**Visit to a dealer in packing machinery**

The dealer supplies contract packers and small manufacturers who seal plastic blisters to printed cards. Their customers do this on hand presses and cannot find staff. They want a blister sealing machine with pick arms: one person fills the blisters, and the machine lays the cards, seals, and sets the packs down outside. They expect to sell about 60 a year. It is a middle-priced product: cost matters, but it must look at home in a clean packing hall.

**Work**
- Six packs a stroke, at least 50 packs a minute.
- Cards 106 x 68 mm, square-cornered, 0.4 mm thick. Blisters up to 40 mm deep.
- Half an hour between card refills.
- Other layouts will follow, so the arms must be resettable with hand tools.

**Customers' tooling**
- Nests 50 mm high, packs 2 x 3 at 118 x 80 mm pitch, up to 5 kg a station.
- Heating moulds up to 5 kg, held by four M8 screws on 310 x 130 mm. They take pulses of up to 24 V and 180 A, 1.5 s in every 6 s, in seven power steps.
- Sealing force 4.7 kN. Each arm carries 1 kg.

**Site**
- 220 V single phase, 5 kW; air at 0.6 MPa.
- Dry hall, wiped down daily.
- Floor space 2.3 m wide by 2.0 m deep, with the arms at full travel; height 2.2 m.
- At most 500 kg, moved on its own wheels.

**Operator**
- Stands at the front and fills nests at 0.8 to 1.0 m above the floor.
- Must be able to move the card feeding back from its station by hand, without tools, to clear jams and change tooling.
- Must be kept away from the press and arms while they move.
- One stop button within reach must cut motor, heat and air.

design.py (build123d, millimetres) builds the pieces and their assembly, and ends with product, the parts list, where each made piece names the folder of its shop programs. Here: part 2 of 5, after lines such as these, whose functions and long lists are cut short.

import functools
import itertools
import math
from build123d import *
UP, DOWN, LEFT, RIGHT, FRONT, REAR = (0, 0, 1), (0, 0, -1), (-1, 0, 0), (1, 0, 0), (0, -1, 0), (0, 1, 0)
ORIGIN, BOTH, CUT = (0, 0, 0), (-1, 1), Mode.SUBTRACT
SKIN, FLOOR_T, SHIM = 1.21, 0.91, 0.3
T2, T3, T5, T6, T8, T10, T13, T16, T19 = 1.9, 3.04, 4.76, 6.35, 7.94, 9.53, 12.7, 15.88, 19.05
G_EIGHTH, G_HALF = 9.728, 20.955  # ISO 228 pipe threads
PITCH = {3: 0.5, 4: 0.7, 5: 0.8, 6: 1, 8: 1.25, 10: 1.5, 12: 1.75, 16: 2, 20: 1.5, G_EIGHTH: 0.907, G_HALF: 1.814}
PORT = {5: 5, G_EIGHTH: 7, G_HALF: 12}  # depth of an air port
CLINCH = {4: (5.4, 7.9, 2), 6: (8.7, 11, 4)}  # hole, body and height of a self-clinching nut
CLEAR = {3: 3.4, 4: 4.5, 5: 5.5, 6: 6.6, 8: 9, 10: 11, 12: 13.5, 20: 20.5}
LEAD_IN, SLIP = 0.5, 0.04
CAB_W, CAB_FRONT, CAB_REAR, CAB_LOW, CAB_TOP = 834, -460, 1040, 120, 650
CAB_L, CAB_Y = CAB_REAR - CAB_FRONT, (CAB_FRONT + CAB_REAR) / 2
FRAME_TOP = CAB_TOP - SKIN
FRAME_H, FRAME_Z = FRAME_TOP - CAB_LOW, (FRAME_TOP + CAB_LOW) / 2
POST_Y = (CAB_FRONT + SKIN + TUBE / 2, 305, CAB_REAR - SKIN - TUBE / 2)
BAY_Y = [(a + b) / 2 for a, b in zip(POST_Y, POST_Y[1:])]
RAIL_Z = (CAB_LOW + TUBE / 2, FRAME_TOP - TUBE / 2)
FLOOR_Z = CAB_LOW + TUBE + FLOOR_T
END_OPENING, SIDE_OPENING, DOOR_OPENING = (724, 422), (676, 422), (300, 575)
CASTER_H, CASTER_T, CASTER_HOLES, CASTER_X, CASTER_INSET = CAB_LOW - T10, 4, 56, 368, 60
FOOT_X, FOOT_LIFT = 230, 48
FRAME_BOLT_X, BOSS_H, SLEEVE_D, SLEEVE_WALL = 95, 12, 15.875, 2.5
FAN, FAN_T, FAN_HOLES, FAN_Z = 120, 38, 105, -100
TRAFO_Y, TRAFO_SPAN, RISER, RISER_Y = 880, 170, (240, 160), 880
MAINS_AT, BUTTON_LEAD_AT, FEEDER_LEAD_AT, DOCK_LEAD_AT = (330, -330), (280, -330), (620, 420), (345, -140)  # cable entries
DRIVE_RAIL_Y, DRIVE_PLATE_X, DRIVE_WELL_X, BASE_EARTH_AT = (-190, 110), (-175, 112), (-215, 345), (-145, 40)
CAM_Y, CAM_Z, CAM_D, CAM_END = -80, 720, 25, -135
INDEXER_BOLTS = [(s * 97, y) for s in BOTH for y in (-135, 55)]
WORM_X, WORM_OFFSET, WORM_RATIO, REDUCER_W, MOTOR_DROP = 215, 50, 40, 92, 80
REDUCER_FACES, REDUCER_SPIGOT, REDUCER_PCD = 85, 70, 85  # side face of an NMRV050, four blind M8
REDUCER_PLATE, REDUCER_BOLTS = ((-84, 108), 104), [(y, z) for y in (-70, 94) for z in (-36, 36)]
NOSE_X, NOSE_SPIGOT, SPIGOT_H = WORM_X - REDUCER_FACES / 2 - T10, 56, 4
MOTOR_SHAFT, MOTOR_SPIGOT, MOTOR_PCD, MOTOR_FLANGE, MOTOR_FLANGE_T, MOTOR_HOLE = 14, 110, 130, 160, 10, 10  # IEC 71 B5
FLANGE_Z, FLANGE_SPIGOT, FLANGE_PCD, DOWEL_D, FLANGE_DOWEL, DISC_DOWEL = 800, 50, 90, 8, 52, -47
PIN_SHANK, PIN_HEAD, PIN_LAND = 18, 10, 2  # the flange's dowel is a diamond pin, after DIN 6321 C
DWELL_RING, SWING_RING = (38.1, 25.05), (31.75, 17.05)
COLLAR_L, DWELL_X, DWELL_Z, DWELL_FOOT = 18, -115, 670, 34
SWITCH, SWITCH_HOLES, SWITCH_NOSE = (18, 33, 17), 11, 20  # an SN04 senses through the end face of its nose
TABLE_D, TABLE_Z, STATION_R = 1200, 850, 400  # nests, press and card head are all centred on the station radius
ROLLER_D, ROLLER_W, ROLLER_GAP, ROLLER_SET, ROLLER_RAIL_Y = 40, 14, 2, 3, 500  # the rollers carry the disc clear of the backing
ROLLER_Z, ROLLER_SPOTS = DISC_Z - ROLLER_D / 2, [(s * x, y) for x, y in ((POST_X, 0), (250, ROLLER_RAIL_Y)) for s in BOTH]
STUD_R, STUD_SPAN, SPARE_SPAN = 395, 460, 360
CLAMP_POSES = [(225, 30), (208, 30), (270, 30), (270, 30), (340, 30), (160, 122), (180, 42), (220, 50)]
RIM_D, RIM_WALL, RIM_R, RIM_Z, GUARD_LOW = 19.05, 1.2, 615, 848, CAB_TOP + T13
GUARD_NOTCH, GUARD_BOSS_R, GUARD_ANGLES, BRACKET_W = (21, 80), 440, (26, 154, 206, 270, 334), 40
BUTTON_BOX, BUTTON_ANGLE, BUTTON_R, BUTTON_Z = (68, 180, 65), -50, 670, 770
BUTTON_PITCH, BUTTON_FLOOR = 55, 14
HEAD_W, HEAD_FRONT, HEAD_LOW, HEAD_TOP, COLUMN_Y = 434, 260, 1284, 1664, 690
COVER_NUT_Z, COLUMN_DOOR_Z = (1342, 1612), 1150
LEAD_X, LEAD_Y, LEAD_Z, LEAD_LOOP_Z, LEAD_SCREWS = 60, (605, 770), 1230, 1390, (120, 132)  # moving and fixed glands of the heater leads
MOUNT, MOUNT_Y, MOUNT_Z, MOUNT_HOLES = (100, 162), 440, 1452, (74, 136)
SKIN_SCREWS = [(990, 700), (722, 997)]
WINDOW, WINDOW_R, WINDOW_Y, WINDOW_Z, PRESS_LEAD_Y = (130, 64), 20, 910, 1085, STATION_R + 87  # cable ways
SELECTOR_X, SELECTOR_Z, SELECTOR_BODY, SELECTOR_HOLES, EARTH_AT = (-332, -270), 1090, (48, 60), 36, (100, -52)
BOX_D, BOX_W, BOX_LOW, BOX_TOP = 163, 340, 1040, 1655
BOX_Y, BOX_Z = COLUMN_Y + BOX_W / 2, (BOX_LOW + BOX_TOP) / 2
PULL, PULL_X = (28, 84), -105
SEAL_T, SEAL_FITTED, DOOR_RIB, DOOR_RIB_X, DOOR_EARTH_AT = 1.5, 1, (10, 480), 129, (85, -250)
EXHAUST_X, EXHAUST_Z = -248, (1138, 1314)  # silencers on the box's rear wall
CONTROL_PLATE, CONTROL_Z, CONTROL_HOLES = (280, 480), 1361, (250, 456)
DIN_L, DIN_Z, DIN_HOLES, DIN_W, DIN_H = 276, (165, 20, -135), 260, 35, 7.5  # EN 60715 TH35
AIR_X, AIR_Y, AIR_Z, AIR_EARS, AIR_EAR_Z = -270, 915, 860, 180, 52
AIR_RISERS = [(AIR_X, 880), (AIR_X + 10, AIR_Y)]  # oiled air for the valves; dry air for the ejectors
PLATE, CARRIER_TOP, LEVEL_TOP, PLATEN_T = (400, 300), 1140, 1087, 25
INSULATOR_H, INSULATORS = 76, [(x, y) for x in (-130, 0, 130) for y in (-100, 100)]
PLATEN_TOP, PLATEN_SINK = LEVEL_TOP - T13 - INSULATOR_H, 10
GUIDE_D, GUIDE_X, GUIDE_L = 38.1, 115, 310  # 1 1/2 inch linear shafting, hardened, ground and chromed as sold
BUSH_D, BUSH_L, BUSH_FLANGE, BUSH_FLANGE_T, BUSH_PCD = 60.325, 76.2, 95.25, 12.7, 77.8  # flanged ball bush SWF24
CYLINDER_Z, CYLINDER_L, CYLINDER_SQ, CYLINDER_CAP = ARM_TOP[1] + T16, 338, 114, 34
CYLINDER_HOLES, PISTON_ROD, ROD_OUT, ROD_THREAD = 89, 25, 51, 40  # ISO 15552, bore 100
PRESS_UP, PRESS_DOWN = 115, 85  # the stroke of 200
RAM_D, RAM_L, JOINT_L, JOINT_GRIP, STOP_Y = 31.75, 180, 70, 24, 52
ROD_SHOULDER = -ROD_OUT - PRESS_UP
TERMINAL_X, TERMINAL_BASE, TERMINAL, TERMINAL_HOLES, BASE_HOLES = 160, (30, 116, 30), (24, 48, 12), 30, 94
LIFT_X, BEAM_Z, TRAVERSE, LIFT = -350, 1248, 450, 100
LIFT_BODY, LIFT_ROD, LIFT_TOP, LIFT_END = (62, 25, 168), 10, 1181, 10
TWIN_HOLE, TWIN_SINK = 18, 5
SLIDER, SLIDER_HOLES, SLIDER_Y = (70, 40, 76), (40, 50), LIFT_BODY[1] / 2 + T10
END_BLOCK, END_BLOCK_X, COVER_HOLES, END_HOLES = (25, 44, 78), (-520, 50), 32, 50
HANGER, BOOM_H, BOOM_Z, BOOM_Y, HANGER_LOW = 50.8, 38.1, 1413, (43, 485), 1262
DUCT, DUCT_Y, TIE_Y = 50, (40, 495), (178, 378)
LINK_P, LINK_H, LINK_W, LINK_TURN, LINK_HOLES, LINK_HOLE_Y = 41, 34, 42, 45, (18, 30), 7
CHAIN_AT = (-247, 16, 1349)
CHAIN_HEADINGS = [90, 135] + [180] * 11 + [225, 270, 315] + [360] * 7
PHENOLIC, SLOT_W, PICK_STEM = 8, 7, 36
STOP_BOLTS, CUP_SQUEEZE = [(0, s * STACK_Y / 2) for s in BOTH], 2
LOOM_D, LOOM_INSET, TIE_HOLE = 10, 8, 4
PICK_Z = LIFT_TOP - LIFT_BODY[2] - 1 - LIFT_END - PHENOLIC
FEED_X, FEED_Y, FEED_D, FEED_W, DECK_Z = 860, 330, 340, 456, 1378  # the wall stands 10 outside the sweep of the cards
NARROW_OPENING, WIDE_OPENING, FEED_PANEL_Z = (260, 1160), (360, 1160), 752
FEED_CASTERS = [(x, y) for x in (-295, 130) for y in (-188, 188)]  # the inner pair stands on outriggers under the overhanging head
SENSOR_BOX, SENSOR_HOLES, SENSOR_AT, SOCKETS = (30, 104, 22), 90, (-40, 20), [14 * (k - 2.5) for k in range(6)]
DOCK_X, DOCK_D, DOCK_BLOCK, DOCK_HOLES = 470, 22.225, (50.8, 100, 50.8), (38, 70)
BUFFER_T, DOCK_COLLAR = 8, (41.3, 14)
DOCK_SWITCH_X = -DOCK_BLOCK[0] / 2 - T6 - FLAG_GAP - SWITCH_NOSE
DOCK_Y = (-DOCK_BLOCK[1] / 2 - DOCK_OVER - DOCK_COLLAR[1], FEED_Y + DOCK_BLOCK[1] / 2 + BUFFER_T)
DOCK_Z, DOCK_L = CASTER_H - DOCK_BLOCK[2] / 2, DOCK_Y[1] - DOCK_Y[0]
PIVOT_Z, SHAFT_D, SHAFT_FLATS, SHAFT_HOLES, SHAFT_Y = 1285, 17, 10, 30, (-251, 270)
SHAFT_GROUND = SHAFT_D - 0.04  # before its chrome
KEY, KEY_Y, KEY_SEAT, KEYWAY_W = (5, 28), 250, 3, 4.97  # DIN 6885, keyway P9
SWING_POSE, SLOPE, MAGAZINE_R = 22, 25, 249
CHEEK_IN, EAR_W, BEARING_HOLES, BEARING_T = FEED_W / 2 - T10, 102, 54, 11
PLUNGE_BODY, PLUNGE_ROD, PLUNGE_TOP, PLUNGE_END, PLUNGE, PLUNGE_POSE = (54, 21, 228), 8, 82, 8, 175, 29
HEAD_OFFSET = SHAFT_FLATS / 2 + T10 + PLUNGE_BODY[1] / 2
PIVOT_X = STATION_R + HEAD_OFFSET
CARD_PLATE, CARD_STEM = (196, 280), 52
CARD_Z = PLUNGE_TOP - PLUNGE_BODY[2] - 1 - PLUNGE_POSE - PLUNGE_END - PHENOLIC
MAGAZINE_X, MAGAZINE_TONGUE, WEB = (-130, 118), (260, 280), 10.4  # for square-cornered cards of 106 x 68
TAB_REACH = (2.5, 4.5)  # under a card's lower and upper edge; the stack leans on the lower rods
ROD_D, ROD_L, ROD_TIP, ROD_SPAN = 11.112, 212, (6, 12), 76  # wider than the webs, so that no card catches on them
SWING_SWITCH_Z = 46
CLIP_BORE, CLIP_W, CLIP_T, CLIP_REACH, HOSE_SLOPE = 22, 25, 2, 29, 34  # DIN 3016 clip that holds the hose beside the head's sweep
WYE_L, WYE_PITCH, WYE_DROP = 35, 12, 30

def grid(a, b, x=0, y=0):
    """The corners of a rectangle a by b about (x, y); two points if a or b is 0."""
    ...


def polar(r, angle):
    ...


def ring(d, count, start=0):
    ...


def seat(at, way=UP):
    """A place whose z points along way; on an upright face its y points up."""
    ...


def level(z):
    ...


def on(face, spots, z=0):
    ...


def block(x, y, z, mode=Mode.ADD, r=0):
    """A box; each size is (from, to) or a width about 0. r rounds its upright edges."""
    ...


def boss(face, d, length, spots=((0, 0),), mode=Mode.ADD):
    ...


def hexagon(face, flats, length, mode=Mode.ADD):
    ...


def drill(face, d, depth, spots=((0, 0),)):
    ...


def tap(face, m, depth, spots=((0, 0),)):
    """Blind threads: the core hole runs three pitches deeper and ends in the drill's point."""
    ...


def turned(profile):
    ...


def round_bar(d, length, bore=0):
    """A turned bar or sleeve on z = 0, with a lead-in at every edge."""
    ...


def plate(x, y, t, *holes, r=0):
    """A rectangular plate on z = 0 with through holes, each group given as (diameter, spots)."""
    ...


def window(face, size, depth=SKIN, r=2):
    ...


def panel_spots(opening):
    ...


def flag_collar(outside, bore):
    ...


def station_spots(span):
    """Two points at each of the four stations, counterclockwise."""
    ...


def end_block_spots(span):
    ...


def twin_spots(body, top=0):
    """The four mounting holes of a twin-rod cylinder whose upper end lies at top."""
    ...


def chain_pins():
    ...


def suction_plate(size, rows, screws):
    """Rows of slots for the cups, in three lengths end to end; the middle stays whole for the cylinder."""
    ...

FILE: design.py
def make_magazine_rod():
    r = ROD_D / 2
    with BuildPart() as part:
        add(turned([(0, 0), (r - LEAD_IN, 0), (r, LEAD_IN), (r, ROD_L - ROD_TIP[1]), (ROD_TIP[0] / 2, ROD_L), (0, ROD_L)]))
        tap(seat(ORIGIN, DOWN), 5, 13)
    return part.part


def make_card_tab():  # holds the lowest cards by their edges
    return plate((-WEB / 2 - TAB_REACH[0], WEB / 2 + TAB_REACH[1]), 10, SHIM, (CLEAR[5], [(0, 0)]), r=1)


def make_swing_shaft():
    with BuildPart() as part:
        boss(seat((0, SHAFT_Y[0], 0), REAR), SHAFT_GROUND, SHAFT_Y[1] - SHAFT_Y[0])
        chamfer(part.edges().filter_by(GeomType.CIRCLE), LEAD_IN)
        for s in BOTH:
            block((s * SHAFT_FLATS / 2, s * SHAFT_D), PLUNGE_BODY[0] + 1, SHAFT_D, CUT)
        drill(seat((SHAFT_FLATS / 2, 0, 0), RIGHT), CLEAR[5], SHAFT_FLATS, grid(SHAFT_HOLES, 0))
        with BuildSketch(Plane(seat((SHAFT_D / 2, KEY_Y, 0), RIGHT))):
            SlotOverall(KEY[1], KEYWAY_W)
        extrude(amount=-KEY_SEAT, mode=CUT)
    return part.part


def make_swing_collar():
    return flag_collar(*SWING_RING)


def make_swing_plate():
    return plate(PLUNGE_BODY[0], 170, T10, (5, grid(SHAFT_HOLES, 0)), (4, twin_spots(PLUNGE_BODY, PLUNGE_TOP)), r=2)


def make_switch_plate():
    return plate(78, (17, 60), T3, (CLEAR[10], grid(BEARING_HOLES, 0, y=BEARING_HOLES / 2)), (3, grid(SWITCH_HOLES, 0, y=SWING_SWITCH_Z)), r=2)


def make_card_plate():
    return suction_plate(CARD_PLATE, 7, grid(0, PLUNGE_BODY[0] - 12))


# ---------------------------------------------------------------- bought parts

CAP_HEAD = {3: 5.5, 4: 7, 5: 8.5, 6: 10, 8: 13, 10: 16, 12: 18}
BUTTON_HEAD = {4: 7.6, 5: 9.5, 6: 10.5}
FLATS = {4: 7, 6: 10, 8: 13, 10: 16, 12: 18, 16: 24, 20: 30}
NUT_H = {4: 3.2, 6: 5.2, 10: 8.4, 12: 10.8, 16: 14.8, 20: 10}
LOCK_NUT_H = {4: 5, 10: 11.4}


@functools.cache
def make_fastener(name):
    standard, size = name.split()
    m, length = (*map(int, size.lstrip("M").removesuffix("x1.5").split("x")), 0)[:2]
    with BuildPart() as part:
        if standard == "ISO2338":
            add(round_bar(m, length))
        elif length:
            add(turned([(0, 0), (m / 2, 0), (m / 2, 0.5 - length), (m / 2 - 0.5, -length), (0, -length)]))
        if standard == "ISO4762":
            r = CAP_HEAD[m] / 2
            add(turned([(0, 0), (r, 0), (r, 0.9 * m), (r - 0.1 * m, m), (0, m)]))
            hexagon(level(m), 0.8 * m, -0.55 * m, CUT)
        elif standard == "ISO7380":
            r = BUTTON_HEAD[m] / 2
            add(turned([(0, 0), (r, 0), (r, 0.08 * m), (0.9 * r, 0.22 * m), (0.42 * r, 0.55 * m), (0, 0.55 * m)]))
            hexagon(level(0.55 * m), 0.6 * m, -0.35 * m, CUT)
        elif standard == "ISO10642":
            add(turned([(0, 0), (1.12 * m, 0), (m / 2, -0.62 * m), (0, -0.62 * m)]))
            hexagon(level(0), 0.62 * m, -0.4 * m, CUT)
        elif standard == "ISO4026":
            hexagon(level(0), m / 2, -m / 2, CUT)
        elif standard == "ISO4017":
            hexagon(level(0), FLATS[m], 0.65 * m)
        elif standard in ("ISO4032", "ISO4035"):
            hexagon(level(0), FLATS[m], NUT_H[m])
            drill(level(NUT_H[m]), m, NUT_H[m])
        elif standard == "ISO10511":
            hexagon(level(0), FLATS[m], NUT_H[m])
            boss(level(0), 0.9 * FLATS[m], LOCK_NUT_H[m])
            drill(level(LOCK_NUT_H[m]), m, LOCK_NUT_H[m])
        elif standard == "CLINCH":
            shank, body, h = CLINCH[m]
            add(turned([(m / 2, -0.9), (shank / 2, -0.9), (shank / 2, 0), (body / 2, 0), (body / 2, h), (m / 2, h)]))
        elif standard == "DIN1587":
            hexagon(level(0), FLATS[m], 0.8 * m)
            boss(level(0), 1.54 * m, 1.2 * m)
            with Locations(level(1.2 * m)):
                Sphere(0.76 * m)
            drill(level(1.2 * m), m, 1.2 * m)
        elif standard == "DIN315":
            add(turned([(0, 0), (m, 0), (0.8 * m, 1.3 * m), (0, 1.3 * m)]))
            with BuildSketch(Plane.XZ):
                Polygon((4, 2.8), (5.5, 2.8), (11.7, 7.8), (15, 13.8), (10.2, 15.6), (4, 7.8), align=None)
                mirror(about=Plane.YZ)
            extrude(amount=1.2, both=True)
            drill(level(1.3 * m), m, 1.3 * m)
    return part.part


def make_caster():
    wheel, trail = 75, 24
    axle = wheel / 2 - CASTER_H
    with BuildPart() as part:
        block(76, 76, (-CASTER_T, 0), r=6)
        boss(level(0), 50, -18)
        with BuildSketch(Plane.YZ):
            Polygon((-22, -18), (trail - 12, axle - 9), (trail + 12, axle - 9), (26, -18), align=None)
        extrude(amount=19, both=True)
        block(32, 200, (-CASTER_H, -22), CUT)
        boss(seat((-21, trail, axle), RIGHT), 12, 42)
        drill(level(0), CLEAR[8], CASTER_T, grid(CASTER_HOLES, CASTER_HOLES))
    return part.part


def make_caster_wheel():
    with BuildPart() as part:
        boss(seat((-15, 24, 37.5 - CASTER_H), RIGHT), 75, 30)
        fillet(part.edges().filter_by(GeomType.CIRCLE), 5)
        drill(seat((15, 24, 37.5 - CASTER_H), RIGHT), 12, 30)
    return part.part


def make_foot():
    with BuildPart() as part:
        add(turned([(0, 0), (32, 0), (32, 8), (28, 13), (12, 19), (8, 19), (8, 150), (0, 150)]))
        hexagon(level(19), 22, 11)
    return part.part


def make_grommet(hole, bore, t=SKIN):
    r, lip = hole / 2, hole / 2 + 3
    return turned([(bore / 2, 3), (lip, 3), (lip, 0), (r, 0), (r, -t), (r + 0.7, -t), (r - 1, -t - 4), (bore / 2, -t - 4)])


def make_gland():
    with BuildPart() as part:
        add(turned([(0, -15), (10, -15), (10, 20), (11.5, 20), (9, 26), (0, 26)]))
        hexagon(level(0), 24, 4)
        hexagon(level(8), 24, 12)
        drill(level(26), 12.2, 41)
    return part.part


def make_edge_grommet(w, h):
    with BuildPart() as part:
        for lip, z in ((3, (0, 2)), (0, (-SKIN, 0)), (0.7, (-SKIN - 2, -SKIN))):
            block(w + 2 * lip, h + 2 * lip, z, r=WINDOW_R + lip)
        block(w - 4, h - 4, 10, CUT, r=WINDOW_R - 2)
    return part.part


def make_fan():
    with BuildPart() as part:
        add(plate(FAN, FAN, FAN_T, (FAN - 5, [(0, 0)]), (CLEAR[4], grid(FAN_HOLES, FAN_HOLES)), r=6))
        boss(level(0), 52, FAN_T - 2)
        block(FAN, 6, (0, 3))
        block(6, FAN, (0, 3))
        with Locations(level(FAN_T / 2)), PolarLocations(38, 7):
            Box(32, 28, 1.5, rotation=(45, 0, 0))
    return part.part


def make_door_pull():
    with BuildPart() as part:
        block(PULL[0] + 8, PULL[1] + 8, (0, 2), r=4)
        block(*PULL, (-14, 0), r=2)
        block(PULL[0] + 1, 30, (-SKIN - 2, -SKIN))
        block(PULL[0] - 3, PULL[1] - 3, (-12.5, 2), CUT, r=2)
    return part.part


CORE_EARTH = Pos(92, 0, 196)


def make_transformer():
    with BuildPart() as part:
        block(228, 64, (6, 196))  # EI 228 core
        block(150, 140, (46, 156), r=25)
        for s in BOTH:
            block(228, (s * 32, s * 100), (0, 6))
            block(228, (s * 32, s * 36), (0, 40))
            block(140, (s * 8, s * 32), (196, 214))
        drill(level(6), CLEAR[10], 6, grid(2 * FRAME_BOLT_X, TRAFO_SPAN))
        drill(CORE_EARTH, 6, 12)
    return part.part


def cam_face(x):
    """Square to the cam shaft at x, in the indexer's own frame."""
    return seat((x, CAM_Y, CAM_Z - FRAME_TOP), RIGHT)


def keyed(face, d, key, length, mode=Mode.ADD):
    """A shaft end with its DIN 6885 key, or the bore for one."""
    with BuildSketch(Plane(face)) as plan:
        Circle(d / 2)
        with Locations((0, d / 2)):
            Rectangle(key, 6)
    extrude(plan.sketch, length, mode=mode)


def make_indexer_housing():
    (y0, y1), h = REDUCER_PLATE
    with BuildPart() as part:
        block(220, (-150, 70), (0, 15), r=8)
        block(170, (-150, 70), (0, 130), r=12)
        boss(cam_face(85), 72, NOSE_X - 85)
        boss(cam_face(NOSE_X), NOSE_SPIGOT - SLIP, SPIGOT_H)
        block((NOSE_X - 14, NOSE_X), (CAM_Y + y0, CAM_Y + y1), (CAM_Z - FRAME_TOP - h / 2, CAM_Z - FRAME_TOP + h / 2))
        boss(cam_face(-85), 72, -10)
        drill(level(130), 100.2, 100)
        drill(cam_face(60), 60, 120)
        drill(cam_face(WORM_X), CAM_D + 0.1, WORM_X + 95)
        drill(cam_face(NOSE_X), 8, 14, REDUCER_BOLTS)
        drill(level(15), CLEAR[10], 15, INDEXER_BOLTS)
    return part.part


def make_indexer_turret():
    top = FLANGE_Z - FRAME_TOP
    with BuildPart() as part:
        boss(level(30), 100, top - 30)
        boss(level(131), 124, top - 131)
        boss(level(top), FLANGE_SPIGOT - SLIP, 5)
        drill(level(top), 10, 18, ring(FLANGE_PCD, 6))
        drill(level(top), DOWEL_D, 12, [(0, FLANGE_DOWEL)])
    return part.part


def make_indexer_cam():
    nose = WORM_X - REDUCER_W / 2
    with BuildPart() as part:
        boss(cam_face(CAM_END), CAM_D - SLIP, nose - CAM_END + 1)
        boss(cam_face(-59.9), 58, 119.8)
        keyed(cam_face(nose + 1), CAM_D, 8, REDUCER_W - 2)
    return part.part


def make_flange_dowel():  # its lands only clock the hub, which the spigot centres
    r, c = (DOWEL_D - SLIP) / 2, LEAD_IN
    with BuildPart() as part:
        add(turned([(0, 0), (r, 0), (r, c - PIN_HEAD), (r - c, -PIN_HEAD), (0, -PIN_HEAD)]))
        with BuildSketch():
            Polygon((0, -r / 2), (r, -PIN_LAND / 2), (r, PIN_LAND / 2), (0, r / 2), align=None)
            mirror(about=Plane.YZ)
        extrude(amount=-PIN_HEAD, mode=Mode.INTERSECT)
        add(round_bar(DOWEL_D, PIN_SHANK))
    return part.part


REDUCER_FACE = seat((-REDUCER_FACES / 2, 0, 0), LEFT)


def make_reducer_case():
    worm = Pos(0, WORM_OFFSET, -MOTOR_DROP)
    with BuildPart() as part:
        block(REDUCER_FACES, (-60, 84), (-60, 62), r=6)
        boss(worm, 76, 24)
        boss(worm, MOTOR_FLANGE, 12)
        boss(worm, MOTOR_SPIGOT, 4, mode=CUT)
        boss(worm, 30.2, 130, mode=CUT)
        side = seat((REDUCER_W / 2, 0, 0), RIGHT)
        boss(side, REDUCER_SPIGOT - SLIP, -REDUCER_W)
        boss(side, 52, 24)  # cap over the slip clutch's springs and setting nut
        drill(side * level(2), 40.1, REDUCER_W + 2)
        drill(seat((14, 0, 0), RIGHT), 72, 28)
        drill(REDUCER_FACE, 8, 12, ring(REDUCER_PCD, 4, 45))
        drill(worm * level(12), 8, 12, ring(MOTOR_PCD, 4, 45))
    return part.part


def make_reducer_wheel():
    with BuildPart() as part:
        boss(seat((-REDUCER_W / 2, 0, 0), RIGHT), 40, REDUCER_W)
        boss(seat((-13.9, 0, 0), RIGHT), 69.7, 27.8)
        keyed(seat((-REDUCER_W / 2, 0, 0), RIGHT), CAM_D, 8, REDUCER_W, CUT)
    return part.part


def make_reducer_worm():
    with BuildPart() as part:
        boss(level(4), 24, 125.9)
        boss(level(4), 30, 46)
        for k in range(-4, 5):  # the worm's thread
            boss(level(MOTOR_DROP + 5 * k), 30, 2)
        keyed(level(4), MOTOR_SHAFT, 5, 28, CUT)
    return part.part


def make_motor_stator():
    spigot, flange, t = (MOTOR_SPIGOT - SLIP) / 2, MOTOR_FLANGE / 2, MOTOR_FLANGE_T
    with BuildPart() as part:
        add(turned([(0, 3.5), (spigot, 3.5), (spigot, 0), (flange, 0), (flange, -t), (48, -t), (48, -42), (60, -48), (60, -175), (70, -175),
                    (70, -252), (57, -265), (0, -265)]))
        with BuildSketch(Plane.XY.offset(-50)):
            with PolarLocations(64, 24):
                Rectangle(12, 3)
        extrude(amount=-120)
        block((52, 112), 84, (-140, -56), r=6)
        drill(level(3.5), MOTOR_SHAFT + 0.1, 235)
        drill(level(-60), 67, 90)
        drill(level(0), MOTOR_HOLE, t, ring(MOTOR_PCD, 4, 45))
    return part.part


def make_motor_rotor():
    with BuildPart() as part:
        boss(level(30), MOTOR_SHAFT, -255)
        boss(level(-60.1), 66, -89.8)
        block(5, (0, MOTOR_SHAFT / 2 + 2), (6, 28))
    return part.part


def make_roller_stud():
    head = ROLLER_GAP + ROLLER_W + 0.1
    with BuildPart() as part:
        add(turned([(0, -22), (5, -22), (5, 0), (10, 0), (10, ROLLER_GAP), (6, ROLLER_GAP), (6, head), (10, head), (10, head + 2), (0, head + 2)]))
        hexagon(level(head + 2), 5, -6, CUT)
    return part.part


def make_roller_wheel():
    with BuildPart() as part:
        boss(level(ROLLER_GAP), ROLLER_D, ROLLER_W)
        fillet(part.edges().filter_by(GeomType.CIRCLE), 2)
        boss(level(ROLLER_GAP), 12.04, ROLLER_W, mode=CUT)
    return part.part


def make_proximity_switch():
    w, length, h = SWITCH
    return plate(w, (-SWITCH_NOSE, length - SWITCH_NOSE), h, (CLEAR[3], grid(SWITCH_HOLES, 0)), r=2)


def make_button_base():
    w, length, h = BUTTON_BOX
    with BuildPart() as part:
        block(w, length, (0, h - 30), r=5)
        block(w - 6, length - 6, (BUTTON_FLOOR, h), CUT, r=3)
        drill(seat(ORIGIN, DOWN), 5, BUTTON_FLOOR - 1, grid(0, 2 * BUTTON_PITCH))
        drill(seat(ORIGIN, DOWN), 20, BUTTON_FLOOR)
    return part.part


def make_button_lid():
    w, length, h = BUTTON_BOX
    with BuildPart() as part:
        block(w, length, (h - 30, h), r=5)
        fillet(part.edges().group_by(Axis.Z)[-1], 3)
        block(w - 6, length - 6, (h - 30, h - 3), CUT, r=3)
        drill(level(h), 22, 3, [(0, 0), *grid(0, 2 * BUTTON_PITCH)])
    return part.part


def make_button(head, rise):
    return turned([(0, -35), (11, -35), (11, 0), (14.5, 0), (14.5, 8), (11, 8), (11, rise - 12), (head / 2, rise - 11), (head / 2, rise - 4),
                   (head / 4, rise), (0, rise)])


CAP_PORT = seat((0, CYLINDER_SQ / 2, CYLINDER_CAP / 2), REAR)


def make_press_cylinder():
    top = CYLINDER_L - CYLINDER_CAP
    with BuildPart() as part:
        block(CYLINDER_SQ, CYLINDER_SQ, (0, CYLINDER_CAP), r=8)
        boss(level(0), 55, -35)
        boss(level(0), 107, top)
        boss(level(CYLINDER_CAP), 10, top - CYLINDER_CAP, grid(CYLINDER_HOLES, CYLINDER_HOLES))
        for z in (60, top - 40):  # reed switches
            block((16, 28), (46, 60), (z, z + 26))
        drill(level(top), 100, top - CYLINDER_CAP)
        drill(level(CYLINDER_CAP), PISTON_ROD + 0.1, CYLINDER_CAP + 35)
        drill(CAP_PORT, G_HALF, PORT[G_HALF])
        drill(seat(ORIGIN, DOWN), 10, 18, grid(CYLINDER_HOLES, CYLINDER_HOLES))
    return part.part


def make_cylinder_cap():
    with BuildPart() as part:
        block(CYLINDER_SQ, CYLINDER_SQ, (0, CYLINDER_CAP), r=8)
        chamfer(part.edges().group_by(Axis.Z)[-1], 1.5)
        drill(level(CYLINDER_CAP), 16, 8, grid(CYLINDER_HOLES, CYLINDER_HOLES))
        drill(CAP_PORT, G_HALF, PORT[G_HALF])
    return part.part


def make_press_piston():
    low = CYLINDER_CAP + PRESS_DOWN
    with BuildPart() as part:
        boss(level(low), 99.8, CYLINDER_L - 2 * CYLINDER_CAP - PRESS_UP - PRESS_DOWN)
        boss(level(ROD_SHOULDER), PISTON_ROD, low - ROD_SHOULDER)
        boss(level(ROD_SHOULDER), 20, -ROD_THREAD)
    return part.part


def make_guide_bush():
    bore, body, flange, c = (GUIDE_D + SLIP) / 2, (BUSH_D - SLIP) / 2, BUSH_FLANGE / 2, LEAD_IN
    t, top = BUSH_FLANGE_T, BUSH_L - BUSH_FLANGE_T
    with BuildPart() as part:
        add(turned([(bore + c, -t), (flange - c, -t), (flange, c - t), (flange, 0), (body, 0), (body, top - c), (body - c, top),
                    (bore + c, top), (bore, top - c), (bore, c - t)]))
        drill(level(0), CLEAR[8], t, ring(BUSH_PCD, 4, 45))
    return part.part


def make_floating_joint():
    with BuildPart() as part:
        boss(level(0), 20, -36)
        hexagon(level(0), 30, JOINT_L)
        boss(level(12), 50, 34)
        drill(level(JOINT_L), 20, 28)
    return part.part


def make_insulator():
    h = INSULATOR_H
    with BuildPart() as part:
        add(turned([(0, 0), (17, 0), (20, h / 2 - 11), (23, h / 2 - 7), (23, h / 2 + 7), (20, h / 2 + 11), (17, h), (0, h)]))
        drill(level(h), 8, 20)
        drill(seat(ORIGIN, DOWN), 8, 20)
    return part.part


def make_knob(stud):
    """Its stud's tip is at the origin."""
    with BuildPart() as part:
        boss(level(0), 8, stud)
        boss(level(stud), 24, 15)
        with BuildSketch(Plane.XY.offset(stud + 15)):
            Circle(22)
            with PolarLocations(25, 7):
                Circle(6, mode=CUT)
        extrude(amount=13)
    return part.part


AIR_OUT, AIR_IN = seat((0, -80, 0), FRONT), seat((0, 80, 0), REAR)
DRY_PORT = Pos(AIR_RISERS[1][0] - AIR_X, 0, 18)  # in the spacer ahead of the lubricator


def make_air_unit():
    wall = -HEAD_W / 2 - BOSS_H - AIR_X
    with BuildPart() as part:
        block(44, 160, 36)
        for y in (-40, 40):
            block(68, (y - 33, y + 33), (-34, 34), r=10)
            with Locations((0, y, -34)):
                add(turned([(0, 0), (33, 0), (33, -16), (30, -16), (30, -84), (22, -98), (7, -98), (7, -116), (0, -116)]))
            block((-34, -27), (y - 5, y + 5), (-112, -58), CUT)
            block(10, (y - 34, y - 27), (-112, -58), CUT)
            block((-38, -28), (y - 7, y + 7), (-56, -35), r=2)  # bowl latch
        boss(level(34), 22, 26, [(8, -44)])  # sight dome
        boss(level(34), 18, 12, [(-18, -30)])  # oil plug
        for face in (AIR_IN, AIR_OUT):
            drill(face, G_HALF, PORT[G_HALF])
        drill(DRY_PORT, G_EIGHTH, PORT[G_EIGHTH])
        block((20, wall), 16, (0, AIR_EAR_Z))
        block((wall - 3, wall), AIR_EARS + 20, (AIR_EAR_Z - 10, AIR_EAR_Z + 10))
        drill(seat((wall - 3, 0, AIR_EAR_Z), LEFT), CLEAR[6], 3, grid(AIR_EARS, 0))
    return part.part


def make_air_knob():
    with BuildPart() as part:
        add(turned([(0, 0), (33, 0), (33, 14), (27, 30), (20, 32), (20, 42), (24, 42), (23, 88), (20, 91), (0, 91)]))
        drill(level(91), 5, 41, ring(49, 12))
    return part.part


def make_air_gauge():
    return turned([(0, 0), (8, 0), (8, 8), (27, 8), (27, 34), (24, 34), (24, 30), (0, 30)])


def make_fitting(thread, elbow=True):
    """A push-in fitting; an elbow's tube leaves along y. The G1/2 ones are twice the size of the others."""
    k = 2 if thread == G_HALF else 1
    with BuildPart() as part:
        boss(level(0), thread, 1.5 - PORT[thread])
        hexagon(level(0), 13 * k, 6 * k)
        boss(level(0), 10 * k + 2, (22 if elbow else 14) * k)
        if elbow:
            boss(seat((0, -7 * k, 15 * k), REAR), 10 * k + 3, 25 * k)
    return part.part


def make_silencer():
    with BuildPart() as part:
        add(turned([(0, -15), (10, -15), (10, 8), (13, 8), (13, 52), (10, 56), (0, 56)]))
        hexagon(level(0), 24, 8)
        boss(level(-15), 12.2, 60, mode=CUT)
    return part.part


def make_dock_collar():
    d, w = DOCK_COLLAR
    with BuildPart() as part:
        add(round_bar(d, w, DOCK_D))
        block((0, d), 1.5, (0, w), CUT)
        screw = seat(((d + DOCK_D) / 4, 6, w / 2), REAR)
        boss(screw, 10, d, mode=CUT)
        boss(screw, 6, -12)
        boss(screw, 9.5, 6)
        hexagon(screw * level(6), 4.8, -3, CUT)
    return part.part


def make_touch_screen():
    with BuildPart() as part:
        add(plate(*MOUNT, T6, (CLEAR[8], grid(*MOUNT_HOLES)), r=6))
        block(170, 112, (T6, 45), r=6)
        block(140, 84, (44, 45), CUT)
    return part.part


def make_cam_switch():
    w, depth = SELECTOR_BODY
    with BuildPart() as part:
        block(w, w, (-SKIN - depth, -SKIN), r=4)
        boss(level(-SKIN), 32, 9)
        block(8, 30, (0, 26), r=3)
        drill(level(-SKIN), 4, 10, grid(SELECTOR_HOLES, SELECTOR_HOLES))
    return part.part


def make_washer(bore, d, t):
    return turned([(bore / 2, 0), (d / 2, 0), (d / 2, t), (bore / 2, t)])


def make_heater_lug():
    with BuildPart() as part:
        add(plate((-9, 18), 17, 2, (8.4, [(0, 0)]), r=4))
        boss(seat((14, 0, 6), RIGHT), 12, 24)
    return part.part


def make_earth_lug():
    with BuildPart() as part:
        add(plate((-6, 16), 12, 1, (6.4, [(0, 0)]), r=4))
        boss(Pos(11, 0), 6, 14)
    return part.part


def make_sensor_box():
    with BuildPart() as part:
        add(plate(*SENSOR_BOX, (CLEAR[4], grid(0, SENSOR_HOLES)), r=4))
        drill(seat((-SENSOR_BOX[0] / 2, 0, SENSOR_BOX[2] / 2), LEFT), 8, 1, [(y, 0) for y in SOCKETS])
    return part.part


def make_din_rail():
    with BuildPart() as part:
        block(DIN_L, 27, (0, DIN_H))
        block(DIN_L, DIN_W, (DIN_H - 1, DIN_H))
        block(DIN_L, 25, (1, DIN_H), CUT)
        drill(level(1), CLEAR[4], 1, grid(DIN_HOLES, 0))
    return part.part


def terminal_count(w):
    return max(2, w // 11)


def make_module(w, h, depth):
    """A unit that clips on the DIN rail, with a row of terminals or ports on each shoulder"""
    with BuildPart() as part:
        block(w, h, (-4, 0.6 * depth))
        block(w, h - 30, (0, depth))
        block(w, DIN_W, (-1, 0), CUT)
        block(w, DIN_W - 1.2, (-4, -1), CUT)
        count = terminal_count(w)
        drill(level(0.6 * depth), 5.4, 4, [((k - (count - 1) / 2) * 10, s * (h / 2 - 7)) for k in range(count) for s in BOTH])
    return part.part


RODLESS_END, RODLESS_PORTS = seat((END_BLOCK_X[0] - END_BLOCK[0] / 2, 16, 0), LEFT), grid(0, 48)


def rodless_bars(x, length, play=0, mode=Mode.ADD):
    face = seat((x, SLIDER[1] / 2 + 2, 0), RIGHT)
    boss(face, 27 + play, length, mode=mode)
    boss(face, 12 + play, length, grid(0, 56), mode)


def make_rodless_cylinder():
    (a, b), (w, depth, h) = END_BLOCK_X, END_BLOCK
    with BuildPart() as part:
        for x in END_BLOCK_X:
            block((x - w / 2, x + w / 2), (2, 2 + depth), h)
        rodless_bars(a, b - a)
        for x, tip in ((a, -TRAVERSE - SLIDER[0] / 2), (b, SLIDER[0] / 2)):  # shock absorbers
            boss(seat((x, 35, 18), RIGHT), 8, tip - x)
        drill(RODLESS_END, G_EIGHTH, PORT[G_EIGHTH], RODLESS_PORTS)
        drill(seat((0, 2, 0), FRONT), 5, 12, end_block_spots(COVER_HOLES))
        boss(seat((0, 2 + depth, 0), FRONT), 6, 14, end_block_spots(END_HOLES), CUT)
    return part.part


def make_rodless_slider():
    w, depth, h = SLIDER
    with BuildPart() as part:
        block(w, (0, depth), h)
        rodless_bars(-w / 2, w, 0.1, CUT)
        drill(seat(ORIGIN, FRONT), 5, 13, grid(*SLIDER_HOLES))
    return part.part


def twin_ports(size):
    return [(0, -9), (0, 45 - size[2])]


def make_twin_body(size, rod, stroke, side):
    w, t, length = size
    with BuildPart() as part:
        block(w, t, (-length, 0), r=2)
        drill(seat((0, 0, -length), DOWN), rod + 0.1, length - 8, grid(0.45 * w, 0))
        drill(level(-8), 2 * rod - 3, stroke + 12, grid(0.45 * w, 0))  # piston rooms
        for s in BOTH:  # reed switch grooves
            block((s * w / 5 - 1.5, s * w / 5 + 1.5), (-t / 2, 3 - t / 2), (-length, 0), CUT)
        drill(seat((side[0] * w / 2, 0, 0), side), 5, PORT[5], twin_ports(size))
        drill(seat((0, -t / 2, 0), FRONT), CLEAR[4], t, twin_spots(size))
        drill(seat((0, -t / 2, 0), FRONT), 7.6, TWIN_SINK, twin_spots(size))
    return part.part


def make_twin_rods(size, rod, end):
    w, t, length = size
    with BuildPart() as part:
        boss(level(end), rod, length - 7, grid(0.45 * w, 0))
        boss(level(end + length - 7), 2 * rod - 3.2, -12, grid(0.45 * w, 0))
        block(w - 2, t - 2, (0, end), r=1)
        drill(level(end), 5, end, grid(w - 12, 0))
    return part.part

def make_chain_link(socket=True, pin=True, web=0):
    """From its sockets at the origin to its pins one pitch along x. An end link has one long web, on the side given."""
    r, half, wall = LINK_H / 2, LINK_W / 2, 3.5
    with BuildPart() as part:
        for s in BOTH:
            outer, inner = Plane.XZ.offset(s * (half - wall / 2)), Plane.XZ.offset(s * (half - 1.5 * wall - 0.3))
            x = 0 if web else LINK_P
            if socket:
                with BuildSketch(outer):
                    Circle(r)
                    Rectangle(LINK_P - r - 1, LINK_H, align=(Align.MIN, Align.CENTER))
                    Circle(4.2, mode=CUT)
                extrude(amount=wall / 2, both=True)
                with BuildSketch(Plane.XZ.offset(s * half)):
                    Circle(r - 1)
                    Circle(4.2, mode=CUT)
                extrude(amount=s)
            if pin:
                with BuildSketch(inner):
                    with Locations((x, 0)):
                        Circle(r)
                        Rectangle(LINK_P - r - 1, LINK_H, align=(Align.MIN if web else Align.MAX, Align.CENTER))
                extrude(amount=wall / 2, both=True)
                boss(Location(inner), 8, s * (wall + 1), [(x, 0)])
        for s in (web,) if web else BOTH:
            block((12, LINK_HOLES[1] + 7 if web else LINK_P - 12), LINK_W, (s * (r - 3), s * r))
        if web:
            drill(level(r), CLEAR[4], LINK_H, [(x, LINK_HOLE_Y) for x in LINK_HOLES])
    return part.part


def make_trunking():
    length = DUCT_Y[1] - DUCT_Y[0]
    with BuildPart() as part:
        block(DUCT, (0, length), (0, DUCT))
        fillet(part.edges().filter_by(Axis.Y), 2)
        block(DUCT - 3, (1.5, length), (1.5, DUCT - 1.5), CUT)
        window(seat((DUCT / 2, 90, DUCT / 2), RIGHT), (110, 36), 2, r=8)
    return part.part


def make_cable_tie():
    with BuildPart() as part:
        with BuildSketch(Plane.XZ):
            RectangleRounded(HANGER + 2.4, BOOM_H + DUCT + 2.4, 3.2)
            RectangleRounded(HANGER, BOOM_H + DUCT, 2, mode=CUT)
        extrude(amount=2.4, both=True)
    return part.part


def make_bellows_cup():
    with BuildPart() as part:
        add(turned([(1, 22), (1.5, 22), (1.5, 14), (3, 14), (3, -4), (7, -4), (7, -12), (11, -16), (7, -20), (11, -24), (7, -28), (14, -PICK_STEM), (12, -PICK_STEM), (1, -28)]))
        hexagon(level(0), 13, -4)
        drill(level(0), 2, 4)
    return part.part


def make_card_cup():
    tip = -CARD_STEM
    with BuildPart() as part:
        add(turned([(1, 22), (1.5, 22), (1.5, 14), (3, 14), (3, -4), (2.5, -4), (2.5, -18), (4.5, -18), (4.5, tip + 9),
                    (3, tip + 6), (8, tip), (6.5, tip), (1, tip + 4)]))
        hexagon(level(0), 11, -4)
        drill(level(0), 2, 4)
    return part.part


def make_stop_bolt(length):
    """Its urethane tip is at the origin."""
    with BuildPart() as part:
        boss(level(0), 8, 5)
        hexagon(level(5), FLATS[6], 4)
        boss(level(9), 6, length)
    return part.part


def make_tube_tie():
    with BuildPart() as part:
        with BuildSketch(Plane.XZ):
            with Locations((0, (PHENOLIC + LOOM_D) / 2)):
                RectangleRounded(2 * LOOM_INSET + 2, PHENOLIC + LOOM_D + 2, 1.5)
                Rectangle(2 * LOOM_INSET, PHENOLIC + LOOM_D, mode=CUT)
        extrude(amount=1.25, both=True)
        block((-LOOM_INSET - 4, -LOOM_INSET), 4.5, (-4, 1))
    return part.part


def make_tube_splitter():
    """A reducing push-in branch: 6 mm tubes at both ends along y, the cups' 4 mm tubes at its sides."""
    with BuildPart() as part:
        boss(seat((0, -20, 0), REAR), 12, 40)
        boss(seat((-13, 0, 0), RIGHT), 11, 26, [(0, 0), *grid(24, 0)])
    return part.part


def make_vacuum_splitter():  # a push-in Y: one 6 mm tube enters at the origin, and two leave along -y
    with BuildPart() as part:
        boss(seat(ORIGIN, FRONT), 13, 20)
        boss(seat((0, -WYE_L, 0), REAR), 13, 20, grid(WYE_PITCH, 0))
    return part.part


CLIP_LOOP = Pos(CLIP_REACH, 0, CLIP_BORE / 2 + 2 * CLIP_T)


def make_hose_clip():
    loop = CLIP_LOOP * seat((0, -CLIP_W / 2, 0), REAR)
    with BuildPart() as part:
        add(plate((-10, CLIP_REACH), CLIP_W, CLIP_T, (CLEAR[10], [(0, 0)]), r=3))
        boss(loop, CLIP_BORE + 3 * CLIP_T, CLIP_W)
        boss(loop, CLIP_BORE, CLIP_W, mode=CUT)
    return part.part


SET_SCREW = seat((0, -SHAFT_GROUND / 2 - 5, 26), FRONT)


def make_bearing_housing():
    with BuildPart() as part:
        add(plate(76, 76, BEARING_T, (CLEAR[10], grid(BEARING_HOLES, BEARING_HOLES)), r=10))
        boss(level(0), 50, 22)
        drill(level(22), 27, 22)
        drill(level(19), 40, 12)
    return part.part


def make_bearing_insert():
    with BuildPart() as part:
        boss(level(4), 26.9, 26)
        boss(level(7.05), 39.9, 11.9)
        drill(level(30), SHAFT_D, 26)
        drill(SET_SCREW, 4, 6)
    return part.part


ACTUATOR_UNDER, ACTUATOR_PORTS = seat((12, -38, 50), FRONT), grid(0, 24)


def make_swing_actuator():
    with BuildPart() as part:
        block(110, 76, (0, 100), r=4)
        block(200, 72, (14, 86), r=6)
        drill(level(90), 36.1, 90)
        drill(level(70), 50, 40)
        drill(seat(ORIGIN, DOWN), 10, 18, grid(BEARING_HOLES, BEARING_HOLES))
        drill(ACTUATOR_UNDER, G_EIGHTH, PORT[G_EIGHTH], ACTUATOR_PORTS)
    return part.part


def make_swing_pinion():
    with BuildPart() as part:
        boss(level(1), 36, 88)
        boss(level(30.05), 48, 39.9)
        drill(level(45), SHAFT_D, 44)
        block((0, SHAFT_D / 2 + 2.2), KEY[0], (1, 45), CUT)
    return part.part


def make_key():
    with BuildPart() as part:
        with BuildSketch():
            SlotOverall(KEY[1], KEY[0])
        extrude(amount=KEY[0])
    return part.part


FASTENERS = {
    "Caster screw": "ISO4762 M8x12", "Foot nut": "ISO4032 M16", "Panel screw": "ISO7380 M6x8", "Door screw": "ISO7380 M6x10",
    "Transformer bolt": "ISO4762 M10x60", "Transformer nut": "ISO10511 M10", "Sill bolt": "ISO4762 M10x65", "Sill nut": "ISO10511 M10",
    "Motor screw": "ISO4017 M8x20", "Reducer screw": "ISO4762 M8x25", "Reducer plate screw": "ISO10642 M8x20", "Indexer screw": "ISO4762 M10x30",
    "Roller nut": "ISO10511 M10", "Dock switch screw": "ISO4762 M3x25", "Silencer nut": "ISO4035 M20x1.5", "Lead bracket screw": "ISO4762 M6x16",
    "Stop bolt nut": "ISO4032 M6", "Dock flag screw": "ISO7380 M6x16",
    "Dwell flag": "ISO4762 M6x10", "Dwell bracket screw": "ISO4762 M5x12", "Dwell switch screw": "ISO4762 M3x20",
    "Hub screw": "ISO4762 M10x40", "Cap screw": "ISO4762 M8x35", "Disc dowel": "ISO2338 8x24",
    "Clamp stud": "ROD M6x35", "Wing nut": "DIN315 M6", "Heel screw": "ISO4017 M6x20",
    "Guard screw": "ISO4762 M8x16", "Button box screw": "ISO4762 M5x16", "Facing screw": "ISO10642 M6x16",
    "Skin screw": "ISO7380 M6x10", "Column screw": "ISO7380 M6x16", "Cover stud": "ROD M8x16", "Cover nut": "DIN1587 M8",
    "Control plate screw": "ISO4762 M6x12", "Rail screw": "ISO7380 M4x6", "Air unit screw": "ISO4762 M6x12", "Screen screw": "ISO4762 M8x16",
    "Fan screw": "ISO4762 M4x45", "Selector screw": "ISO7380 M4x10", "Earth screw": "ISO4762 M6x10", "Sensor box screw": "ISO4762 M4x30",
    "Fan nut": "ISO10511 M4", "Rail nut": "CLINCH M4", "Earth nut": "CLINCH M6",
    "Gland nut": "ISO4035 M20x1.5", "Joint nut": "ISO4035 M20x1.5", "Guide plate screw": "ISO4762 M8x30",
    "Cylinder screw": "ISO4762 M10x30", "Bush screw": "ISO4762 M8x25", "Rod screw": "ISO4762 M12x30", "Draw bolt": "ISO4017 M10x70",
    "Stop rod": "ROD M12x320", "Stop lock nut": "ISO4032 M12", "Stop nut": "ISO4032 M12",
    "Insulator top screw": "ISO10642 M8x25", "Insulator screw": "ISO4762 M8x30", "Cloth screw": "ISO7380 M6x10",
    "Terminal base screw": "ISO4762 M6x25", "Terminal screw": "ISO10642 M6x25", "Lug bolt": "ISO4017 M8x16",
    "Boom screw": "ISO4762 M8x18", "Saddle screw": "ISO4762 M8x20", "Beam screw": "ISO10642 M6x25", "Beam cover screw": "ISO4762 M5x12",
    "Slider screw": "ISO4762 M5x20", "Lift screw": "ISO4762 M4x30", "Pick plate screw": "ISO4762 M5x16", "Pick cup nut": "ISO4032 M6",
    "Chain anchor screw": "ISO7380 M4x8", "Chain end screw": "ISO7380 M4x8",
    "Dock bar screw": "ISO4762 M10x25", "Dock block screw": "ISO4762 M6x20", "Feeder caster screw": "ISO4762 M8x12",
    "Ballast screw": "ISO4762 M8x50", "Feeder panel screw": "ISO7380 M6x8", "Foot bar screw": "ISO4762 M6x35", "Cheek screw": "ISO4762 M6x20",
    "Magazine screw": "ISO4762 M6x20", "Magazine rod screw": "ISO7380 M5x20",
    "Bearing bolt": "ISO4762 M10x40", "Bearing nut": "ISO10511 M10", "Actuator screw": "ISO4762 M10x35", "Bearing set screw": "ISO4026 M4x5",
    "Swing switch screw": "ISO4762 M3x25", "Swing flag": "ISO4762 M6x10", "Shaft screw": "ISO4762 M5x18",
    "Plunge screw": "ISO4762 M4x25", "Card plate screw": "ISO4762 M5x14", "Card cup nut": "ISO4032 M6",
}

# The units in the control box: rail, place along it, (width, height, depth), grams, what is bought
MODULES = {
    "PLC": (0, -69, (130, 90, 80), 600, "PLC 24 V DC, 24 inputs, 16 transistor outputs"),
    "Safety relay": (0, 22, (45, 100, 110), 340, "two-channel safety relay 24 V, three outputs, with feedback loop"),
    "Heat monitor": (0, 59, (23, 90, 100), 150, "current monitoring relay 24 V, 2 to 25 A AC, latching, trips after 3 s"),
    "Power supply": (0, 94, (40, 90, 100), 330, "DIN power supply 220 V to 24 V 2.5 A 60 W"),
    "Control breaker": (0, 126, (18, 85, 70), 120, "circuit breaker 1P+N 230 V C4"),
    "Breaker": (1, -117, (36, 85, 70), 240, "two-pole circuit breaker 230 V C32"),
    "Contactor": (1, -74, (45, 80, 85), 380, "contactor 230 V 32 A with mirror contact, coil 24 V"),
    "Second contactor": (1, -27, (45, 80, 85), 380, "second contactor 230 V 32 A with mirror contact, coil 24 V"),
    "Drive breaker": (1, 7, (18, 85, 70), 120, "circuit breaker 1P+N 230 V C10"),
    "Heat breaker": (1, 27, (18, 85, 70), 120, "circuit breaker 1P+N 230 V D16"),
    "Heat relay": (1, 61, (45, 90, 110), 420, "solid-state relay 230 V 40 A on heat sink"),
    "Terminal strip": (1, 111, (50, 56, 45), 200, "terminal blocks 6 mm2 with earth terminals"),
    "Inverter": (2, -85, (72, 128, 110), 900, "inverter 220 V single phase 0.4 kW 2.5 A with brake output"),
    "Valve manifold": (2, 15, (112, 100, 70), 1300, "valve manifold 24 V: five 5/2 valves, dump valve and pressure switch, one piped exhaust"),
    "Vacuum ejectors": (2, 99, (42, 100, 75), 430, "two vacuum ejectors with 24 V valves, filters and vacuum switches, dump valve at their common inlet, one piped exhaust"),
}

# ---------------------------------------------------------------- places

BASE_ENDS = [seat((0, CAB_FRONT, FRAME_Z), FRONT), seat((0, CAB_REAR, FRAME_Z), REAR)]
BASE_SIDES = [seat((way[0] * CAB_W / 2, BAY_Y[0], FRAME_Z), way) for way in (LEFT, RIGHT)]
DOORS = [seat((-HEAD_W / 2 - BOX_D, BOX_Y, BOX_Z), LEFT), seat((0, CAB_REAR, COLUMN_DOOR_Z), REAR)]
FEED_ENDS = [seat((FEED_X, FEED_Y + way[1] * FEED_W / 2, FEED_PANEL_Z), way) for way in (FRONT, REAR)]
FEED_SIDES = [seat((FEED_X + way[0] * FEED_D / 2, FEED_Y, FEED_PANEL_Z), way) for way in (LEFT, RIGHT)]
BASE_OPENINGS = [pair for end, side in zip(BASE_ENDS, BASE_SIDES) for pair in ((end, END_OPENING), (side, SIDE_OPENING))]
FEED_OPENINGS = [pair for end, side in zip(FEED_ENDS, FEED_SIDES) for pair in ((end, NARROW_OPENING), (side, WIDE_OPENING))]
DOOR_FACES = [DOORS[0] * level(SEAL_FITTED), DOORS[1]]
DOOR_EARTH = DOOR_FACES[0] * Pos(*DOOR_EARTH_AT, -SKIN) * Rot(180, 0, 0)
CASTERS = on(level(CASTER_H), grid(2 * CASTER_X, POST_Y[2] - POST_Y[0] - 2 * CASTER_INSET, y=CAB_Y))
FEET = on(level(0), grid(2 * FOOT_X, POST_Y[2] - POST_Y[0], y=CAB_Y))
BEARERS = on(level(RAIL_Z[0]), grid(0, TRAFO_SPAN, y=TRAFO_Y)) + [Pos(0, y, RAIL_Z[1]) for y in POST_Y[1:]]
FAN_SEAT = BASE_ENDS[1] * Pos(0, FAN_Z)
DOCK_ENDS = [seat((DOCK_X, y, DOCK_Z), way) for y, way in zip(DOCK_Y, (FRONT, REAR))]
FEEDER = Pos(FEED_X, FEED_Y, 0)
FEEDER_CASTERS = on(FEEDER, FEED_CASTERS, CASTER_H)
DOCK = Pos(DOCK_X, FEED_Y, DOCK_Z)
DOCK_SWITCH = DOCK_ENDS[0] * Pos(DOCK_SWITCH_X, 0) * Rot(180, 0, 0) * Rot(0, 0, 90)
ROLLERS = [seat((x, y, ROLLER_Z), (-x, -y, 0)) * level(T6 / 2) for x, y in ROLLER_SPOTS]
TRANSFORMER = Pos(0, TRAFO_Y, FLOOR_Z)
REDUCER = Pos(WORM_X, CAM_Y, CAM_Z)
MOTOR = REDUCER * Pos(0, WORM_OFFSET, -MOTOR_DROP)
DWELL_COLLAR = seat((DWELL_X, CAM_Y, CAM_Z), LEFT) * Rot(0, 0, 180)
DWELL_SWITCH = seat((DWELL_X, CAM_Y, DWELL_Z), LEFT) * Rot(0, 0, 180)
STUDS = on(level(TABLE_Z), station_spots(STUD_SPAN))
CLAMPS = [stud * Rot(0, 0, heading) * Pos(-back, 0, 0) for stud, (heading, back) in zip(STUDS, CLAMP_POSES)]
GUARD_FEET = [Rot(0, 0, angle) * Pos(GUARD_BOSS_R, 0, GUARD_LOW) for angle in GUARD_ANGLES]
BUTTONS = Rot(0, 0, BUTTON_ANGLE) * Pos(BUTTON_R, 0, BUTTON_Z)
PRESS = Pos(0, STATION_R, 0)
PRESS_PORTS = [PRESS * level(CYLINDER_Z + z) * CAP_PORT * Rot(0, 0, turn) for z, turn in ((0, -90), (CYLINDER_L - CYLINDER_CAP, 180))]
HEATER_LUGS = [PRESS * Rot(0, 0, turn) * Pos(-TERMINAL_X, 0, PLATEN_TOP + TERMINAL_BASE[2] + TERMINAL[2]) for turn in (0, 180)]
BASE_GLANDS = on(level(CAB_TOP), [MAINS_AT, BUTTON_LEAD_AT])
LEAD_GLANDS = on(level(LEAD_Z + T3), grid(2 * LEAD_X, 0, y=LEAD_Y[1]))
RAM_GLANDS = on(level(CARRIER_TOP + T3), grid(2 * LEAD_X, 0, y=LEAD_Y[0]))
MOUNTS = [seat((way[0] * HEAD_W / 2, MOUNT_Y, MOUNT_Z), way) for way in (LEFT, RIGHT)]
SKIN_SEATS = [seat((way[0] * HEAD_W / 2, *spot), way) for spot in SKIN_SCREWS for way in (LEFT, RIGHT)]
CONTROLS = seat((-HEAD_W / 2 - BOSS_H, BOX_Y, CONTROL_Z), LEFT)
EARTHS = [CONTROLS * Pos(*EARTH_AT, T2), seat((*BASE_EARTH_AT, FRAME_TOP - T13), DOWN), DOOR_EARTH * level(BOSS_H), TRANSFORMER * CORE_EARTH]
SILENCERS = [seat((EXHAUST_X, COLUMN_Y + BOX_W, z), REAR) for z in EXHAUST_Z]
SELECTOR, MAIN_SWITCH = (seat((x, COLUMN_Y + BOX_W, SELECTOR_Z), REAR) for x in SELECTOR_X)
SENSORS = FEEDER * Pos(*SENSOR_AT, DECK_Z)
AIR = Pos(AIR_X, AIR_Y, AIR_Z)
AIR_WALL = seat((-HEAD_W / 2, AIR_Y, AIR_Z + AIR_EAR_Z), LEFT)
GAUGE = AIR * seat((-34, 40, 8), LEFT)
PINS = chain_pins()
LINKS = [Pos(pin) * Rot(0, -heading, 0) for pin, heading in zip(PINS, CHAIN_HEADINGS)]
ANCHOR = Pos(CHAIN_AT) * Rot(0, 90, 0)
LINK_SPOTS = [(x, LINK_HOLE_Y) for x in LINK_HOLES]
PICK = Pos(LIFT_X, 0, PICK_Z)
PICK_SPLITTERS = [PICK * Pos(-30, 70, 108), PICK * Pos(70, 20, 100)]
PIVOT = Pos(PIVOT_X, FEED_Y, PIVOT_Z)
NEAR_CHEEK = PIVOT * seat((0, -FEED_W / 2, 0), FRONT)
FAR_CHEEK = PIVOT * seat((0, FEED_W / 2, 0), REAR)
BEARINGS = [PIVOT * seat((0, -CHEEK_IN, 0), REAR), PIVOT * seat((0, CHEEK_IN, 0), FRONT)]
BEARING_SPOTS = grid(BEARING_HOLES, BEARING_HOLES)
CLIP_SPOT = BEARING_SPOTS[2]
HOSE_CLIP = BEARINGS[1] * Pos(*CLIP_SPOT, BEARING_T) * Rot(0, 0, -HOSE_SLOPE)
IN_CLIP = {"hose": (0, -3), "vacuum": (0, 8), "reeds": [polar(9.4, angle) for angle in (140, 160, 180)]}
WYE = HOSE_CLIP * CLIP_LOOP * Pos(0, -WYE_DROP, IN_CLIP["vacuum"][1])
MAGAZINE = PIVOT * Rot(0, SLOPE, 0) * Pos(HEAD_OFFSET, 0, MAGAZINE_R)
SWING = PIVOT * Rot(0, -SWING_POSE, 0)
SWING_COLLAR = SWING * seat((0, -FEED_W / 2 - T3, 0), FRONT)
PLUNGER = SWING * Pos(-HEAD_OFFSET, 0, 0) * Rot(0, 0, -90)
CARDS = SWING * Pos(-HEAD_OFFSET, 0, CARD_Z)
CARD_SPLITTERS = [CARDS * Pos(x, y, 92) for x, y in grid(104, 80)]
BEAM_PORTS = [p * Rot(0, 0, 90) for p in on(Pos(LIFT_X, SLIDER_Y, BEAM_Z) * RODLESS_END, RODLESS_PORTS)]
LIFT_PORTS = [seat((LIFT_X + LIFT_BODY[0] / 2, 0, LIFT_TOP + z), RIGHT) * Rot(0, 0, 20) for _, z in twin_ports(LIFT_BODY)]
SWING_PORTS = on(FAR_CHEEK * ACTUATOR_UNDER, ACTUATOR_PORTS)
PLUNGE_PORTS = [SWING * seat((-HEAD_OFFSET, PLUNGE_BODY[0] / 2, PLUNGE_TOP + z), REAR) * Rot(0, 0, -120) for _, z in twin_ports(PLUNGE_BODY)]

COPIES = {}


def beam_face(y):
    """A face of the unloader that looks to the front, centred on the carriage."""
    return seat((LIFT_X, y, BEAM_Z), FRONT)


def flipped(places):
    return [p * Rot(180, 0, 0) for p in places]


def lifted(places, z):
    return [p * level(z) for p in places]


def panel_screws(openings):
    return [p for face, size in openings for p in on(face, panel_spots(size))]


def panel_tabs(openings):
    return [p * Rot(0, 0, turn) for face, size in openings for p, turn in zip(on(face, panel_spots(size), -SKIN - T6), (180, 90, 270, 0))]


def caster_screws(casters):
    return flipped(p for caster in casters for p in on(caster, grid(CASTER_HOLES, CASTER_HOLES), -CASTER_T))


def stop_nuts(head):
    return flipped(on(head, STOP_BOLTS)) + on(head, STOP_BOLTS, PHENOLIC)


def place(name, piece, places):
    COPIES[name] = [p * piece for p in (places if isinstance(places, list) else [places])]
    return COPIES[name]


def fasten(name, places):
    return place(name, make_fastener(FASTENERS[name]), places)


def module_seat(name):
    rail, along = MODULES[name][:2]
    return CONTROLS * Pos(along, DIN_Z[rail], T2 + DIN_H)


def clip_on(name):
    return place(name, make_module(*MODULES[name][2]), module_seat(name))


# ---------------------------------------------------------------- pieces

STAINLESS, STEEL, ALUMINIUM = "stainless steel 304", "mild steel S235", "aluminium 6061-T6"
WHITE, ORANGE = "#e2e4de paint", "#d9682f plastic"
FRAME_TUBES = ["Frame post", "Front side rail", "Rear side rail", "End rail", "Cross rail", "Bearer"]
C_FRAME = ["Sill foot", "Sill", "Upright", "Head arm", "Backing post", "Backing plate", "Cylinder plate", "Guide pad", "Lead plate",
           "Nose bar", "Mount pad", "Skin pad"]
BOOM = ["Boom plate", "Boom", "Boom cap", "Hanger", "Gusset", "Saddle plate", "Chain lug"]
MADE = [
    (STAINLESS, "stainless steel", [
        *FRAME_TUBES, "Caster pad", "Drive plate", "Cabinet floor", "Dock lug", "Dock bar", "Front skin", "Rear skin", "Cabinet top", "Panel tab",
        "End panel", "Vent panel", "Dwell bracket", "Guard skirt", "Guard rim", "Guard bracket", "Button shelf", "Column skin", "Column lid",
        "Head hood", "Column front", "Head cover", "Control box", "Box roof", "Box floor", "Door", "Beam cover", "Chain bracket", "Magazine rod",
        "Guard boss", "Backing shim", "Bearer sleeve", "Fan panel", "Column apron", "Switch plate", "Swing collar", "Dwell collar",
        "Roller stand", "Door frame", "Door rib", "Lead bracket"]),
    (STEEL, "grey paint", [*C_FRAME, "Guide plate"]),
    (STEEL, WHITE, [*BOOM, "Feeder floor", "Feeder tab", "Feeder deck"]),
    ("steel DC01", WHITE, ["Feeder skin", "Narrow panel", "Wide panel"]),
    (STEEL, "zinc steel", ["Mould clamp", "Dock flag", "Feeder ballast"]),
    ("galvanised steel DX51D", "zinc steel", ["Control plate"]),
    ("steel C45", "chrome", ["Ram", "Swing shaft"]),
    ("hardened shaft steel", "chrome", ["Guide rod"]),
    (ALUMINIUM, "aluminium", [
        "Table hub", "Table disc", "Carrier plate", "Levelling plate", "Platen", "Beam bar", "Lift plate", "Dock block", "Foot bar", "Tie bar",
        "Ledge", "Magazine plate", "Swing plate", "Reducer plate"]),
    (ALUMINIUM, WHITE, ["Cheek"]),
    (ALUMINIUM, "#e0a040 paint", ["Hub cap"]),
    ("foam", "black rubber", ["Door seal"]),
    ("brass C360", "brass", ["Heater terminal"]),
    ("phenolic laminate", ORANGE, ["Pick plate", "Card plate", "Terminal base"]),
    ("acetal (POM)", "white plastic", ["Backing facing"]),
    ("stainless spring steel 301", "stainless steel", ["Card tab"]),
]


def threads(face, m, depth, spots=((0, 0),), male=False):
    return [{"male": male, "d": m, "pitch": PITCH[m], "from": p.position, "to": (p * level(-depth)).position} for p in on(face, spots)]


def ports(face, thread, spots=((0, 0),)):
    return threads(face, thread, PORT[thread], spots)


def stub(thread):
    return threads(level(0), thread, PORT[thread] - 1.5, male=True)


def unit(name, *parts):
    """One bought article; each of its parts is (piece, finish, grams, threads...)."""
    return {piece: {"bought": name, "finish": finish, "grams": grams, "threads": sum(tapped, [])} for piece, finish, grams, *tapped in parts}
